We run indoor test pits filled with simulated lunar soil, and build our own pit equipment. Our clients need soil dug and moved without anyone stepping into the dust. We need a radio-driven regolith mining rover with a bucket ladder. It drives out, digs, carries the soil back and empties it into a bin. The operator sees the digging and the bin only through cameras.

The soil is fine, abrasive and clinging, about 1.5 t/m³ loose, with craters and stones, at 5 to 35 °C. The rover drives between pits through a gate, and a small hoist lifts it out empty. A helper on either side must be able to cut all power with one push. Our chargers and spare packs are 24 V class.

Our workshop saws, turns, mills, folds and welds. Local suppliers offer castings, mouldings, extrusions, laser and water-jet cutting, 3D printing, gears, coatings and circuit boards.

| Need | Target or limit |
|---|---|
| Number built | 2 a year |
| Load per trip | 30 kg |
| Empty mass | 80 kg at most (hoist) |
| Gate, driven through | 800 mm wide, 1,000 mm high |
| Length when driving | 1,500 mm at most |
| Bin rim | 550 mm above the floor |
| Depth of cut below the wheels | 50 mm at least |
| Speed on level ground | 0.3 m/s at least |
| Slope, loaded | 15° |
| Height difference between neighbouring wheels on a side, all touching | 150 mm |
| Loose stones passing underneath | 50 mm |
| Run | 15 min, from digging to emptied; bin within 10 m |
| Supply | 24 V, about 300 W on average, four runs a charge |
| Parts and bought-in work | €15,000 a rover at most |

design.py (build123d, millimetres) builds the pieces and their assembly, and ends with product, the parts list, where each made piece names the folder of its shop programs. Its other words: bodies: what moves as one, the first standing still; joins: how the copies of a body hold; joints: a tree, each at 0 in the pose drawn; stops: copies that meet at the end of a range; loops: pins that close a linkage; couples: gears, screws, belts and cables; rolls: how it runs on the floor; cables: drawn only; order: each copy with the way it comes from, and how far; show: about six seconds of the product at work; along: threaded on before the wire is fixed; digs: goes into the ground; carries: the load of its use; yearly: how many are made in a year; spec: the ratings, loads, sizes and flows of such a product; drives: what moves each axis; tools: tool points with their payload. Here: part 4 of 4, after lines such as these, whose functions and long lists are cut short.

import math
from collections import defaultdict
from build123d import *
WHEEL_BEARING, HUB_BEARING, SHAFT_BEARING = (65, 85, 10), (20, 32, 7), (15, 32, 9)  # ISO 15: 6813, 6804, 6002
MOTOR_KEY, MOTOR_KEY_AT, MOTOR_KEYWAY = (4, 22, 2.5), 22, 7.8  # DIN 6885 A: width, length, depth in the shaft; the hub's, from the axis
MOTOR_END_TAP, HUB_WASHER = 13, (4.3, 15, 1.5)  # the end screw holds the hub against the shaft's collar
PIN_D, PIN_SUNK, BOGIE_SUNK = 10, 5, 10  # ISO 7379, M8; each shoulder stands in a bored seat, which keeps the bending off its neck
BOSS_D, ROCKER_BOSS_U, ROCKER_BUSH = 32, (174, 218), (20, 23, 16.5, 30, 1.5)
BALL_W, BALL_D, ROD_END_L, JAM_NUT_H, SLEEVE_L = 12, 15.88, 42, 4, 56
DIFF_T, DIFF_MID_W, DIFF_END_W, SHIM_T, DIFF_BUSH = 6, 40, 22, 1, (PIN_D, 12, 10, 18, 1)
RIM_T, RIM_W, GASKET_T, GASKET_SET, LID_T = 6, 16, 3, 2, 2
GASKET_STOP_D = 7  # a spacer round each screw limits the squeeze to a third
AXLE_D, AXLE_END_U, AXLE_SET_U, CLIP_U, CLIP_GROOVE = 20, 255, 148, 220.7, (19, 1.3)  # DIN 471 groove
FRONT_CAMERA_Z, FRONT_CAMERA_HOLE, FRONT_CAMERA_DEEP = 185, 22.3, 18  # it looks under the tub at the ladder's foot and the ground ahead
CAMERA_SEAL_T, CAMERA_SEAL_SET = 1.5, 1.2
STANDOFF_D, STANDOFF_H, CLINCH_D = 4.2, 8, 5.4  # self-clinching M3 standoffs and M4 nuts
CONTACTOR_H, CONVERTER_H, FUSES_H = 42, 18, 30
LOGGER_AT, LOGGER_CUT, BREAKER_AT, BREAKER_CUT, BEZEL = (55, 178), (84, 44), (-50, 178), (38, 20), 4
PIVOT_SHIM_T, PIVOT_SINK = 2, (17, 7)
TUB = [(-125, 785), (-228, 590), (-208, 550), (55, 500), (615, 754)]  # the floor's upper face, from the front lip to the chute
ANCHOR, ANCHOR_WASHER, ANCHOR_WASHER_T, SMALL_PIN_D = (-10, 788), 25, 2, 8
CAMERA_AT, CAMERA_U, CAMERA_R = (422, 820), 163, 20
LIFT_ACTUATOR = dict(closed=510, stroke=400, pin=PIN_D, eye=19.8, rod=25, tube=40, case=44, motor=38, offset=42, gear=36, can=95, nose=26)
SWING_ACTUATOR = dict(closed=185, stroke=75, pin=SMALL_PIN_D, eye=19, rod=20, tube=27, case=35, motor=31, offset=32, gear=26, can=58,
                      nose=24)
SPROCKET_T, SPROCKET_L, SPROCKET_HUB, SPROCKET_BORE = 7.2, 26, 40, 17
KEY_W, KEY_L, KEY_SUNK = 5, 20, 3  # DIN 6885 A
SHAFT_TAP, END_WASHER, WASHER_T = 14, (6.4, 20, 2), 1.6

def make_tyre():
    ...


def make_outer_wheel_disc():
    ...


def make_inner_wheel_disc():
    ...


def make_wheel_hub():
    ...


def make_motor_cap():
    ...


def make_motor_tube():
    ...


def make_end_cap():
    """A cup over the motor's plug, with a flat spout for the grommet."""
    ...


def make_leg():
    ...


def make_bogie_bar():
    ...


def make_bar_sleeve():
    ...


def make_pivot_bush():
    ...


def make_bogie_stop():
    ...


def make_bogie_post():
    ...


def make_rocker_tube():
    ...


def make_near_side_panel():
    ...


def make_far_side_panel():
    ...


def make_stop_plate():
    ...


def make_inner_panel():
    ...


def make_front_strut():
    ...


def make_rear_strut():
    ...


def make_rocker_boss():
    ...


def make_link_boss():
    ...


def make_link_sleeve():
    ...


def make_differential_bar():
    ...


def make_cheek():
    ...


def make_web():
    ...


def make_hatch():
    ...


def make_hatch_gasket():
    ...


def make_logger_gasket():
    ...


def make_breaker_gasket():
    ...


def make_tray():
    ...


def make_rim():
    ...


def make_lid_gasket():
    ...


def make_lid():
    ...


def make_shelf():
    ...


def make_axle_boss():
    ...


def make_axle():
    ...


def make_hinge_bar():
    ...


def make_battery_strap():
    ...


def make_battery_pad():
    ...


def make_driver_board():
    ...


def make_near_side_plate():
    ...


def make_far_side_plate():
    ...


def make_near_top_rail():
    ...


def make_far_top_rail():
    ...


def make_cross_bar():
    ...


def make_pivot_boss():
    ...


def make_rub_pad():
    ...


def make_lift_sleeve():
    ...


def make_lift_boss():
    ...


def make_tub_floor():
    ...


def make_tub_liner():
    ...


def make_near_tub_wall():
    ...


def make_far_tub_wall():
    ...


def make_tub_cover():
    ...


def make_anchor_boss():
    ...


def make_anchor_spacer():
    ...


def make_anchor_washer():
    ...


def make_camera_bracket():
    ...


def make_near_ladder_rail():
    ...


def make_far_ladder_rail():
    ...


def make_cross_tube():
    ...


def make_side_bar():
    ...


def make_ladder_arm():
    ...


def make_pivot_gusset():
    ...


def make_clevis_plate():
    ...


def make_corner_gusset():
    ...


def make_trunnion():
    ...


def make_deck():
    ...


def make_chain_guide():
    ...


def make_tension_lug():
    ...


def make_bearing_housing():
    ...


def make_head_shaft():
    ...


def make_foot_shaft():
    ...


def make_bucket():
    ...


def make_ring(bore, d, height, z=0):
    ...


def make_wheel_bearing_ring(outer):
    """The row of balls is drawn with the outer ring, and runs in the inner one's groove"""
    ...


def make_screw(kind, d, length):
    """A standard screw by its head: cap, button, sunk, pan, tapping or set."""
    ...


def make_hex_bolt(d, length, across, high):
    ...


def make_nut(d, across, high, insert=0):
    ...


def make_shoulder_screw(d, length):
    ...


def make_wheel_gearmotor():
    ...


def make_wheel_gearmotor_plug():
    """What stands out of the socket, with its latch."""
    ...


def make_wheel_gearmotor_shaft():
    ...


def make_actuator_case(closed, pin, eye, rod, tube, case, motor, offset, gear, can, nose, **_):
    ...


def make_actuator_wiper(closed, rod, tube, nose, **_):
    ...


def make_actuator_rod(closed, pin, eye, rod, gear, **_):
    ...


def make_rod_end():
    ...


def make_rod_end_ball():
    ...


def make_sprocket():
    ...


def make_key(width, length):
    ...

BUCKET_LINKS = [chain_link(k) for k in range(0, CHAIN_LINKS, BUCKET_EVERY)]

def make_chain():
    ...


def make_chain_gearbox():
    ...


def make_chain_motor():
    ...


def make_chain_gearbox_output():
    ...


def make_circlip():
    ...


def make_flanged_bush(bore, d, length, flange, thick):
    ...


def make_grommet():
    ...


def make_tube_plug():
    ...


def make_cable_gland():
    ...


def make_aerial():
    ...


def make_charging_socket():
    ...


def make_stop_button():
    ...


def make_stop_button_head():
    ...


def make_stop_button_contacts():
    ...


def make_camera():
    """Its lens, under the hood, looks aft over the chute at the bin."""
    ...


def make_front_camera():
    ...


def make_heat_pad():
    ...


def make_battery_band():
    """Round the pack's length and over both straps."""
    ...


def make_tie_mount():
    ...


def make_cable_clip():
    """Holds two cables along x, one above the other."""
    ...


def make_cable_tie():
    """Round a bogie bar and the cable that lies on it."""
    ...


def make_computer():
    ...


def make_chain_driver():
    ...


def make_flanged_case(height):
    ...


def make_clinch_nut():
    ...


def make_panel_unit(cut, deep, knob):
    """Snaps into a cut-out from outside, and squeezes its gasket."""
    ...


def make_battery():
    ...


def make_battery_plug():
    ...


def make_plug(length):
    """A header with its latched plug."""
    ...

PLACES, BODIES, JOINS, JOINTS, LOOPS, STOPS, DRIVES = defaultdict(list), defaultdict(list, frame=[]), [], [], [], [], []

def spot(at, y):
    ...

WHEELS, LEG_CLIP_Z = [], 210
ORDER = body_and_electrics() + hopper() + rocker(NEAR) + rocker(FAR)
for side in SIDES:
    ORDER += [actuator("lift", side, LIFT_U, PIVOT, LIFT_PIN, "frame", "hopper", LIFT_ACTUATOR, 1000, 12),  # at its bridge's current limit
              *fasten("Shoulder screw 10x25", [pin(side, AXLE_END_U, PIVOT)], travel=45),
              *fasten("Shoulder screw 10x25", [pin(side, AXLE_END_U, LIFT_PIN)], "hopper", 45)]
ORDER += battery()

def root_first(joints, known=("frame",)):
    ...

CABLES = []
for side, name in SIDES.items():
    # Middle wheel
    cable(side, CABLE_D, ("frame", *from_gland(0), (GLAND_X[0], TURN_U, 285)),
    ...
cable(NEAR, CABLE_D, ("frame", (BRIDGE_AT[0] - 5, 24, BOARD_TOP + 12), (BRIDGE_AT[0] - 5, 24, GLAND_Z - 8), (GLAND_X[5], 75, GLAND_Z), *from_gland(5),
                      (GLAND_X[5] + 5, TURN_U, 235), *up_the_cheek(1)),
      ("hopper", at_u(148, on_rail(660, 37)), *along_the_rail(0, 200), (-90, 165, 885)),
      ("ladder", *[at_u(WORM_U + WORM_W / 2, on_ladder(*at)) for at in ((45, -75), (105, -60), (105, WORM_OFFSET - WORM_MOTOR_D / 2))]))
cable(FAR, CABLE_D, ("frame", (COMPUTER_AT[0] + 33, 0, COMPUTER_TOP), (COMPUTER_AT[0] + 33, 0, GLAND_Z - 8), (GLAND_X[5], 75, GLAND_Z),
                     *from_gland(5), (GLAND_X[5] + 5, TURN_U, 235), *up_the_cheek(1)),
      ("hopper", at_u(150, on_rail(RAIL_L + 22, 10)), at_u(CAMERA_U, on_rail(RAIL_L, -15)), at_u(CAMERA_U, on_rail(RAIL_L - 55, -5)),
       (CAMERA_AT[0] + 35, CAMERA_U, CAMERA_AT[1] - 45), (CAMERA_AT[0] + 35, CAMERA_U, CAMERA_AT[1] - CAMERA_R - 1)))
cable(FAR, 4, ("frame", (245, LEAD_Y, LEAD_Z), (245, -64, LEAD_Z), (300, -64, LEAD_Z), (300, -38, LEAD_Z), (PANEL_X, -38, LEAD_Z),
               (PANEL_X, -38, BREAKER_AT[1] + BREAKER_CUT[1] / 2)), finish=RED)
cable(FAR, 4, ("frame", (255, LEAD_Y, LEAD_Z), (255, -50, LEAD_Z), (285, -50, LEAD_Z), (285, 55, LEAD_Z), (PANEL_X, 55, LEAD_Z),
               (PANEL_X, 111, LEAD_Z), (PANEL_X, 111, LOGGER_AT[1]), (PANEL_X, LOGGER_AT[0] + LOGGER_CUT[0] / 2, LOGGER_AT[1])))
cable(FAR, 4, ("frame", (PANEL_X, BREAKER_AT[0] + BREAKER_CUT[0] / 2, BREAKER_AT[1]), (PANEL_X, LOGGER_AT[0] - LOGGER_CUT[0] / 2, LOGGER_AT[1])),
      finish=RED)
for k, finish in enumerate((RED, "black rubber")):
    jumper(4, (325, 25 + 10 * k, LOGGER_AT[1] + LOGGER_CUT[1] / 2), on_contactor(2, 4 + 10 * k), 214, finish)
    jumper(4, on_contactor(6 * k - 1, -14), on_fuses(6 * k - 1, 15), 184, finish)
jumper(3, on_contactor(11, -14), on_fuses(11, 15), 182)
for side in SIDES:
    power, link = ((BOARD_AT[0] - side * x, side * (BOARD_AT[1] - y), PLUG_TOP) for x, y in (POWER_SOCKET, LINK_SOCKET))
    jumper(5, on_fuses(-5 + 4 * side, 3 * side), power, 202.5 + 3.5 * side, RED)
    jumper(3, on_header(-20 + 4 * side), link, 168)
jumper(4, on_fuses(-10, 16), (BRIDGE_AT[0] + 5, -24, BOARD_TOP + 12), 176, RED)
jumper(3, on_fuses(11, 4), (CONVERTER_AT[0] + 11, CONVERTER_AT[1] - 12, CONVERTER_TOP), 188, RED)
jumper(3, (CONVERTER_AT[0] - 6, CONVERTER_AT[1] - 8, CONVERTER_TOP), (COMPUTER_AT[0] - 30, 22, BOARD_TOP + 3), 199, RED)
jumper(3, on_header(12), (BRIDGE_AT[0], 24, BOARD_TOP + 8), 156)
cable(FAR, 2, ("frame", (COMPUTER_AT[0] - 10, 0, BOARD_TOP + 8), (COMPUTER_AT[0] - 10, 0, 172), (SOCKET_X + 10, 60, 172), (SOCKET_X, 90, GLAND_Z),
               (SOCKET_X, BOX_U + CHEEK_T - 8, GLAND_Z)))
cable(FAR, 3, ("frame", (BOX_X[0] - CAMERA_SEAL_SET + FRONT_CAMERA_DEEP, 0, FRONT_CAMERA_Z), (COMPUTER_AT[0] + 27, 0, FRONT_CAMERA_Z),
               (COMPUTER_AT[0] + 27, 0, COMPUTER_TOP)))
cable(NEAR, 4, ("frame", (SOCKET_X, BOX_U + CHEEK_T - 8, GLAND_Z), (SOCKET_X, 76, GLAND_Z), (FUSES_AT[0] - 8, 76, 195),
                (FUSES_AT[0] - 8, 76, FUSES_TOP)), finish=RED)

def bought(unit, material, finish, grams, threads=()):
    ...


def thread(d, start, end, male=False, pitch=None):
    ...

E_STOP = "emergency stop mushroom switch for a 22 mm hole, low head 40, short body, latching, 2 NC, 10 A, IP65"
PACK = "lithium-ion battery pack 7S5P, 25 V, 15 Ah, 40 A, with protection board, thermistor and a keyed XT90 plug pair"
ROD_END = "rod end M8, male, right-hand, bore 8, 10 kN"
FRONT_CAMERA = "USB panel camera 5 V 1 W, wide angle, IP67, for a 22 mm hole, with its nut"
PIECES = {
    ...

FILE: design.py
    "Sprocket": bought("sprocket for double-pitch chain 208B, 12 teeth, bore 17, keyway 5; hub turned to 40 and eight holes drilled to order",
                       "steel C45", "blackened steel", 470, [thread(5, (SPROCKET_HUB / 2, 0, SPROCKET_L / 2), (11, 0, SPROCKET_L / 2))]),
    "Key": bought("parallel key A 5 x 5 x 20, DIN 6885", "steel C45", "steel", 4),
    "End washer": bought("large washer 6.4 x 20 x 2", "steel", "zinc steel", 4),
    "Shim ring": bought("shim ring 10 x 16 x 1, DIN 988", "steel", "steel", 1),
    "Pivot shim": bought("shim ring 10 x 16 x 2, DIN 988", "steel", "steel", 1.9),
    "Pin shim": bought("shim ring 8 x 14 x 1, DIN 988", "steel", "steel", 0.8),
    "Axle shim": bought("shim ring 20 x 28 x 1, DIN 988", "steel", "steel", 2.4),
    "Gasket stop": bought("round spacer M4 x 2, plain, outside 7", "aluminium", "aluminium", 0.2),
    "Differential bush": bought("flanged plain bush 10 x 12 x 10, flange 18, plastic", "filled pa6 with solid lubricant", "dark grey plastic", 0.7),
    "Circlip": bought("external circlip 20 x 1.2, DIN 471", "spring steel", "blackened steel", 1.3),
    "Rocker bush": bought("flanged plain bush 20 x 23 x 16.5, flange 30, plastic", "filled pa6 with solid lubricant", "dark grey plastic", 3),
    "Rod end": bought(ROD_END, "zinc steel", "zinc steel", 22, [thread(8, (0, 0, -ROD_END_L), (0, 0, -17), True)]),
    "Rod end ball": bought(ROD_END, "bearing steel", "chrome", 10),
    "Tube plug": bought("ribbed plug for round tube 30 x 5", "LDPE", "white plastic", 6),
    "Grommet": bought("strain relief grommet for a hole of 8 in a wall of 2, gripping a round cable of 5.5", "rubber", "black rubber", 1),
    "Cable gland": bought("cable gland M12 x 1.5, nylon, for 3 to 6.5 mm", "pa6", "black plastic", 4, [thread(12, (0, 0, 0), (0, 0, -8), True)]),
    "Aerial": bought("stub aerial 2.4 GHz, M12 x 1.5 bulkhead", "brass and rubber", "black plastic", 20, [thread(12, (0, 0, 0), (0, 0, -8), True)]),
    "Charging socket": bought("keyed two-pole charging socket 5 A with a screw cap, IP67, M12 x 1.5 bulkhead", "brass", "chrome", 15,
                              [thread(12, (0, 0, 0), (0, 0, -8), True)]),
    "Front camera": bought(FRONT_CAMERA, "aluminium", "black plastic", 25, [thread(22, (0, 0, -FRONT_CAMERA_DEEP), (0, 0, -0.5), True, 1.5)]),
    "Front camera nut": bought(FRONT_CAMERA, "aluminium", "black plastic", 4, [thread(22, (0, 0, 0), (0, 0, 6), pitch=1.5)]),
    "Front camera seal": bought("flat sealing washer 22 x 29 x 1.5, EPDM", "rubber", "black rubber", 0.5),
    "Heat pad": bought("soft thermal gap pad 14 x 12 x 7, 6 W/(m K), self-adhesive on one face", "silicone", "grey rubber", 3.5),
    "Battery band": bought("hook-and-loop cinch strap 20 x 600", "fabric", "black fabric", 12),
    "Cable tie": bought("cable tie 7.6 x 200", "pa6", "black plastic", 2),
    "Cable clip": bought("self-adhesive cable clip 20 x 20, for two cables of 6", "pa6", "black plastic", 1),
    "Tie mount": bought("self-adhesive cable tie mount 22 x 22", "pa6", "white plastic", 1),
    "Stop button": bought(E_STOP, "pa6", "red plastic", 14, [thread(22, (0, 0, -13), (0, 0, -0.5), True, 1.5)]),
    "Stop button head": bought(E_STOP, "pa6", "red plastic", 14),
    "Stop button nut": bought(E_STOP, "pa6", "grey plastic", 4, [thread(22, (0, 0, 0), (0, 0, 6), pitch=1.5)]),
    "Stop button contacts": bought(E_STOP, "pa6", "grey plastic", 28),
    "Camera": bought("USB bullet camera 5 V 2 W, IP66, foot tapped M6", "aluminium", "white plastic", 220,
                     [thread(6, (0, 0, -CAMERA_R - 2), (0, 0, 7 - CAMERA_R))]),
    "Battery": bought(PACK, "cells in shrink sleeve", "blue plastic", 1900), "Battery plug": bought(PACK, "pa6", "yellow plastic", 16),
    "Fuse box": bought("six-way mini blade fuse holder 32 V with lid and minus bar; fuses 15, 15, 10, 5, 3 and 1 A", "pa6", "black plastic", 50),
    "Breaker": bought("snap-in circuit breaker switch 32 V dc, 40 A, with a sealed rocker", "pa6", "black plastic", 40),
    "Energy logger": bought("snap-in energy meter 60 V, 50 A, with its shunt and a sealed front", "ABS", "black plastic", 90),
    "Contactor": bought("contactor 24 V dc, 80 A, coil 3 W with suppressor", "pa6", "black plastic", 120),
    "Converter": bought("dc converter 24 V (9 to 36) to 5 V, 5 A", "aluminium", "aluminium", 60),
    "Computer": bought("single-board computer 85 x 56, 5 V 5 W, with Wi-Fi and inertial sensor", "FR4", "green plastic", 50),
    "Chain driver": bought("brushed motor driver module 40 V, 13 A, with a current limit that is set to 7 A", "FR4", "red plastic", 25),
    "Motor plug": bought("Micro-Fit 3.0 header and latching plug, 6 ways, 5 A", "pa6", "black plastic", 3),
    "Power plug": bought("Mini-Fit header and latching plug, 4 ways, 2 x 9 A", "pa6", "white plastic", 5),
    "Link plug": bought("Micro-Fit 3.0 header and latching plug, 4 ways, 5 A", "pa6", "black plastic", 2),
}


def copies(name, piece):
    return [place * piece for place in PLACES[name]]


if __name__ == "__main__":
    assembly = Compound(children=[
        *copies("Tray", make_tray()),  # Tray
        *copies("Cheek", make_cheek()),  # Cheek
        *copies("Rim", make_rim()),  # Rim
        *copies("Shelf", make_shelf()),  # Shelf
        *copies("Web", make_web()),  # Web
        *copies("Hinge bar", make_hinge_bar()),  # Hinge bar
        *copies("Axle boss", make_axle_boss()),  # Axle boss
        *copies("Driver board", make_driver_board()),  # Driver board
        *copies("Battery pad", make_battery_pad()),  # Battery pad
        *copies("Battery strap", make_battery_strap()),  # Battery strap
        *copies("Lid gasket", make_lid_gasket()),  # Lid gasket
        *copies("Lid", make_lid()),  # Lid
        *copies("Hatch", make_hatch()),  # Hatch
        *copies("Hatch gasket", make_hatch_gasket()),  # Hatch gasket
        *copies("Logger gasket", make_logger_gasket()),  # Logger gasket
        *copies("Breaker gasket", make_breaker_gasket()),  # Breaker gasket
        *copies("Differential bar", make_differential_bar()),  # Differential bar
        *copies("Pivot bush", make_pivot_bush()),  # Pivot bush
        *copies("Axle", make_axle()),  # Axle
        *copies("Tub floor", make_tub_floor()),  # Tub floor
        *copies("Tub liner", make_tub_liner()),  # Tub liner
        *copies("Near tub wall", make_near_tub_wall()),  # Near tub wall
        *copies("Near top rail", make_near_top_rail()),  # Near top rail
        *copies("Near side plate", make_near_side_plate()),  # Near side plate
        *copies("Pivot boss", make_pivot_boss()),  # Pivot boss
        *copies("Anchor boss", make_anchor_boss()),  # Anchor boss
        *copies("Lift boss", make_lift_boss()),  # Lift boss
        *copies("Lift sleeve", make_lift_sleeve()),  # Lift sleeve
        *copies("Tub cover", make_tub_cover()),  # Tub cover
        *copies("Far tub wall", make_far_tub_wall()),  # Far tub wall
        *copies("Far top rail", make_far_top_rail()),  # Far top rail
        *copies("Far side plate", make_far_side_plate()),  # Far side plate
        *copies("Cross bar", make_cross_bar()),  # Cross bar
        *copies("Near ladder rail", make_near_ladder_rail()),  # Near ladder rail
        *copies("Far ladder rail", make_far_ladder_rail()),  # Far ladder rail
        *copies("Cross tube", make_cross_tube()),  # Cross tube
        *copies("Side bar", make_side_bar()),  # Side bar
        *copies("Ladder arm", make_ladder_arm()),  # Ladder arm
        *copies("Pivot gusset", make_pivot_gusset()),  # Pivot gusset
        *copies("Tension lug", make_tension_lug()),  # Tension lug
        *copies("Trunnion", make_trunnion()),  # Trunnion
        *copies("Corner gusset", make_corner_gusset()),  # Corner gusset
        *copies("Clevis plate", make_clevis_plate()),  # Clevis plate
        *copies("Deck", make_deck()),  # Deck
        *copies("Chain guide", make_chain_guide()),  # Chain guide
        *copies("Head shaft", make_head_shaft()),  # Head shaft
        *copies("Foot shaft", make_foot_shaft()),  # Foot shaft
        *copies("Bearing housing", make_bearing_housing()),  # Bearing housing
        *copies("Bucket", make_bucket()),  # Bucket
        *copies("Anchor spacer", make_anchor_spacer()),  # Anchor spacer
        *copies("Anchor washer", make_anchor_washer()),  # Anchor washer
        *copies("Rub pad", make_rub_pad()),  # Rub pad
        *copies("Camera bracket", make_camera_bracket()),  # Camera bracket
        *copies("Inner panel", make_inner_panel()),  # Inner panel
        *copies("Near side panel", make_near_side_panel()),  # Near side panel
        *copies("Front strut", make_front_strut()),  # Front strut
        *copies("Rear strut", make_rear_strut()),  # Rear strut
        *copies("Rocker boss", make_rocker_boss()),  # Rocker boss
        *copies("Rocker tube", make_rocker_tube()),  # Rocker tube
        *copies("Bogie post", make_bogie_post()),  # Bogie post
        *copies("Link boss", make_link_boss()),  # Link boss
        *copies("Bogie stop", make_bogie_stop()),  # Bogie stop
        *copies("Bogie bar", make_bogie_bar()),  # Bogie bar
        *copies("Bar sleeve", make_bar_sleeve()),  # Bar sleeve
        *copies("Motor cap", make_motor_cap()),  # Motor cap
        *copies("Wheel hub", make_wheel_hub()),  # Wheel hub
        *copies("Motor tube", make_motor_tube()),  # Motor tube
        *copies("Leg", make_leg()),  # Leg
        *copies("Tyre", make_tyre()),  # Tyre
        *copies("Inner wheel disc", make_inner_wheel_disc()),  # Inner wheel disc
        *copies("Outer wheel disc", make_outer_wheel_disc()),  # Outer wheel disc
        *copies("End cap", make_end_cap()),  # End cap
        *copies("Link sleeve", make_link_sleeve()),  # Link sleeve
        *copies("Far side panel", make_far_side_panel()),  # Far side panel
        *copies("Stop plate", make_stop_plate()),  # Stop plate
        *copies("Standoff M3x8", make_ring(3, STANDOFF_D, STANDOFF_H)),  # Standoff M3x8
        *copies("Motor plug", make_plug(12.6)),  # Motor plug
        *copies("Power plug", make_plug(9.6)),  # Power plug
        *copies("Link plug", make_plug(9.6)),  # Link plug
        *copies("Computer", make_computer()),  # Computer
        *copies("Chain driver", make_chain_driver()),  # Chain driver
        *copies("Contactor", make_flanged_case(CONTACTOR_H)),  # Contactor
        *copies("Converter", make_flanged_case(CONVERTER_H)),  # Converter
        *copies("Fuse box", make_flanged_case(FUSES_H)),  # Fuse box
        *copies("Battery", make_battery()),  # Battery
        *copies("Battery plug", make_battery_plug()),  # Battery plug
        *copies("Energy logger", make_panel_unit(LOGGER_CUT, 24, (52, 32, 0.5))),  # Energy logger
        *copies("Breaker", make_panel_unit(BREAKER_CUT, 30, (26, 14, 5))),  # Breaker
        *copies("Cable gland", make_cable_gland()),  # Cable gland
        *copies("Aerial", make_aerial()),  # Aerial
        *copies("Charging socket", make_charging_socket()),  # Charging socket
        *copies("Front camera", make_front_camera()),  # Front camera
        *copies("Front camera nut", make_ring(22, 29, 6)),  # Front camera nut
        *copies("Front camera seal", make_ring(22, 29, CAMERA_SEAL_T)),  # Front camera seal
        *copies("Heat pad", make_heat_pad()),  # Heat pad
        *copies("Battery band", make_battery_band()),  # Battery band
        *copies("Pivot shim", make_ring(PIN_D + 0.1, 16, PIVOT_SHIM_T)),  # Pivot shim
        *copies("Shim ring", make_ring(PIN_D + 0.1, 16, SHIM_T)),  # Shim ring
        *copies("Pin shim", make_ring(SMALL_PIN_D + 0.1, 14, SHIM_T)),  # Pin shim
        *copies("Axle shim", make_ring(AXLE_D + 0.1, 28, SHIM_T)),  # Axle shim
        *copies("Gasket stop", make_ring(4.3, GASKET_STOP_D, GASKET_SET)),  # Gasket stop
        *copies("Key", make_key(KEY_W, KEY_L)),  # Key
        *copies("Wheel key", make_key(*MOTOR_KEY[:2])),  # Wheel key
        *copies("Hub washer", make_ring(*HUB_WASHER)),  # Hub washer
        *copies("Sprocket", make_sprocket()),  # Sprocket
        *copies("Chain gearbox", make_chain_gearbox()),  # Chain gearbox
        *copies("Chain motor", make_chain_motor()),  # Chain motor
        *copies("Chain gearbox output", make_chain_gearbox_output()),  # Chain gearbox output

        *copies("End washer", make_ring(*END_WASHER)),  # End washer
        *copies("Shaft bearing outer ring", make_ring(21, *SHAFT_BEARING[1:])),  # Shaft bearing outer ring
        *copies("Shaft bearing inner ring", make_ring(SHAFT_BEARING[0], 20.4, SHAFT_BEARING[2])),  # Shaft bearing inner ring
        *copies("Chain", make_chain()),  # Chain
        *copies("Swing actuator", make_actuator_case(**SWING_ACTUATOR)),  # Swing actuator
        *copies("Swing actuator wiper", make_actuator_wiper(**SWING_ACTUATOR)),  # Swing actuator wiper
        *copies("Swing actuator rod", make_actuator_rod(**SWING_ACTUATOR)),  # Swing actuator rod
        *copies("Nut M6", make_nut(6, 10, 5.2)),  # Nut M6
        *copies("Tie mount", make_tie_mount()),  # Tie mount
        *copies("Camera", make_camera()),  # Camera
        *copies("Tube plug", make_tube_plug()),  # Tube plug
        *copies("Rocker bush", make_flanged_bush(*ROCKER_BUSH)),  # Rocker bush
        *copies("Differential bush", make_flanged_bush(*DIFF_BUSH)),  # Differential bush
        *copies("Cable tie", make_cable_tie()),  # Cable tie
        *copies("Cable clip", make_cable_clip()),  # Cable clip
        *copies("Wheel gearmotor", make_wheel_gearmotor()),  # Wheel gearmotor
        *copies("Wheel gearmotor shaft", make_wheel_gearmotor_shaft()),  # Wheel gearmotor shaft
        *copies("Wheel gearmotor plug", make_wheel_gearmotor_plug()),  # Wheel gearmotor plug
        *copies("Wheel bearing outer ring", make_wheel_bearing_ring(outer=True)),  # Wheel bearing outer ring
        *copies("Wheel bearing inner ring", make_wheel_bearing_ring(outer=False)),  # Wheel bearing inner ring
        *copies("Hub bearing outer ring", make_ring(24.3, *HUB_BEARING[1:])),  # Hub bearing outer ring
        *copies("Hub bearing inner ring", make_ring(HUB_BEARING[0], 23.8, HUB_BEARING[2])),  # Hub bearing inner ring
        *copies("Grommet", make_grommet()),  # Grommet
        *copies("Stop button", make_stop_button()),  # Stop button
        *copies("Stop button head", make_stop_button_head()),  # Stop button head
        *copies("Stop button nut", make_ring(22, 29, 6)),  # Stop button nut
        *copies("Stop button contacts", make_stop_button_contacts()),  # Stop button contacts
        *copies("Rod end", make_rod_end()),  # Rod end
        *copies("Rod end ball", make_rod_end_ball()),  # Rod end ball
        *copies("Circlip", make_circlip()),  # Circlip
        *copies("Lift actuator", make_actuator_case(**LIFT_ACTUATOR)),  # Lift actuator
        *copies("Lift actuator wiper", make_actuator_wiper(**LIFT_ACTUATOR)),  # Lift actuator wiper
        *copies("Lift actuator rod", make_actuator_rod(**LIFT_ACTUATOR)),  # Lift actuator rod
        *copies("Clinch nut M4", make_clinch_nut()),  # Clinch nut M4
        *copies("Pan screw M3x6", make_screw("pan", 3, 6)),  # Pan screw M3x6
        *copies("Button screw M4x8", make_screw("button", 4, 8)),  # Button screw M4x8
        *copies("Button screw M4x10", make_screw("button", 4, 10)),  # Button screw M4x10
        *copies("Shoulder screw 10x25", make_shoulder_screw(10, 25)),  # Shoulder screw 10x25
        *copies("Set screw M6x6", make_screw("set", 6, 6)),  # Set screw M6x6
        *copies("Countersunk screw M4x16", make_screw("sunk", 4, 16)),  # Countersunk screw M4x16
        *copies("Lock nut M4", make_nut(4, 7, 3.2, 1.8)),  # Lock nut M4
        *copies("Set screw M5x8", make_screw("set", 5, 8)),  # Set screw M5x8
        *copies("Button screw M6x12", make_screw("button", 6, 12)),  # Button screw M6x12
        *copies("Lock nut M6", make_nut(6, 10, 5.2, 1.8)),  # Lock nut M6
        *copies("Cap screw M6x25", make_screw("cap", 6, 25)),  # Cap screw M6x25
        *copies("Hex bolt M6x30", make_hex_bolt(6, 30, 10, 4)),  # Hex bolt M6x30
        *copies("Button screw M5x10", make_screw("button", 5, 10)),  # Button screw M5x10
        *copies("Shoulder screw 8x30", make_shoulder_screw(8, 30)),  # Shoulder screw 8x30
        *copies("Washer M6", make_ring(6.4, 12, WASHER_T)),  # Washer M6
        *copies("Shoulder screw 8x40", make_shoulder_screw(8, 40)),  # Shoulder screw 8x40
        *copies("Cap screw M6x10", make_screw("cap", 6, 10)),  # Cap screw M6x10
        *copies("Cap screw M6x30", make_screw("cap", 6, 30)),  # Cap screw M6x30
        *copies("Shoulder screw 10x45", make_shoulder_screw(10, 45)),  # Shoulder screw 10x45
        *copies("Tapping screw 4.2x25", make_screw("tapping", 4.2, 25)),  # Tapping screw 4.2x25
        *copies("Tapping screw 4.2x16", make_screw("tapping", 4.2, 16)),  # Tapping screw 4.2x16
        *copies("Cap screw M5x25", make_screw("cap", 5, 25)),  # Cap screw M5x25
        *copies("Button screw M4x12", make_screw("button", 4, 12)),  # Button screw M4x12
        *copies("Countersunk screw M3x8", make_screw("sunk", 3, 8)),  # Countersunk screw M3x8
        *copies("Pan screw M3x10", make_screw("pan", 3, 10)),  # Pan screw M3x10
        *copies("Button screw M5x12", make_screw("button", 5, 12)),  # Button screw M5x12
        *copies("Button screw M8x40", make_screw("button", 8, 40)),  # Button screw M8x40
        *copies("Lock nut M8", make_nut(8, 13, 6.8, 2.4)),  # Lock nut M8
        *copies("Washer M8", make_ring(8.4, 16, WASHER_T)),  # Washer M8
        *copies("Thin nut M8", make_nut(8, 13, JAM_NUT_H)),  # Thin nut M8
        *copies("Cap screw M8x25", make_screw("cap", 8, 25)),  # Cap screw M8x25
        *copies("Cap screw M8x35", make_screw("cap", 8, 35)),  # Cap screw M8x35
    ])

product = {
    "name": "Regolith mining rover", "yearly": 2, "pieces": PIECES, "bodies": dict(BODIES), "joins": JOINS, "joints": root_first(JOINTS),
    "loops": LOOPS, "stops": STOPS, "drives": DRIVES,
    "couples": [{"follows": "foot shaft", "drive": "head shaft", "between": [f"Sprocket-{k + 2}", f"Sprocket-{k}"], "belt": f"Chain-{k}"}
                for k in (1, 2)],
    "rolls": {"along": [-1, 0, 0], "wheels": WHEELS},
    "digs": [f"Bucket-{k + 1}" for k in range(len(BUCKET_LINKS))],
    "tools": [{"on": "Tub floor-1", "at": spot(TUB[3], 0), "payload_kg": 30}],
    "carries": [{"on": ["Tub floor-1"], "newtons": 300}],
    # 24 V rail: the pack (21 to 29.4 V, 40 A), its plug, a 40 A breaker, the energy logger, a two-pole contactor and the fuse box, in 4 mm2 wire.
    #   The NC contacts of both stop buttons lie in series with the contactor's coil (0.13 A), which is fed from the contactor's input side
    #   through the 1 A fuse: one push on either cuts every rail. The charging socket (29.4 V, 4 A) joins that side through the 5 A fuse.
    # 5 V rail: the converter (3 A fuse, 5 A out) feeds the computer, and both cameras (0.4 and 0.2 A) through their USB cables.
    # Each driver board takes 24 V from a 15 A fuse through its power plug, makes its own 5 V (1 A), and takes orders through its link plug.
    #   Its bridges, from the front: middle wheel, lift actuator, front wheel, swing actuator, rear wheel. They limit the wheels to 3.5 A
    #   and the actuators to 2.1 A, alike from both ends, so that one board fits either side. A bridge (DRV8874, 0.2 ohm, 6 A peak) loses
    #   1.2 W at a wheel's rated current and 3.2 W at its limit; through vias and pad, at 16 K/W, it stays about 50 K above the tray.
    #   One cable runs from each plug through the gland beside it: 2 x 0.5 mm2 for the motor, two cores for 5 V, and two for the encoder
    #   or the potentiometer, by which the two sides' actuators are kept in step.
    # The chain motor (6 A, limited to 7) hangs on the driver module and its 10 A fuse, by 2 x 1 mm2 through the sixth near gland.
    #   The sixth far gland takes the camera's cable, and the seventh on each side that side's stop button's.
    #   Worm and lead screws hold by themselves, so no brake needs an output.
    # Chains and buckets run open: the rover is driven by radio, in a pit that nobody enters while the stop buttons are out.
    "cables": CABLES, "order": ORDER,
    "show": [{"move": {"roll": 500}, "seconds": 1},
             {"move": {"near lift": -145, "near swing": 40, "head shaft": 180}, "seconds": 1},
             {"move": {"near swing": -23, "head shaft": 900, "roll": 600}, "seconds": 1.2, "steady": True},
             {"move": {"near lift": 170}, "seconds": 0.8},
             {"move": {"near lift": -145, "head shaft": 1260, "roll": 650}, "seconds": 0.8},
             {"move": {"near lift": 0, "roll": 0}, "seconds": 0.8},
             {"move": {"near lift": 240}, "seconds": 1.2}],
    "spec": {"grams": 67000,
             "size": [1310, 750, 1035], "volts": 24, "watts": 300, "run_hours": 0.25},
}
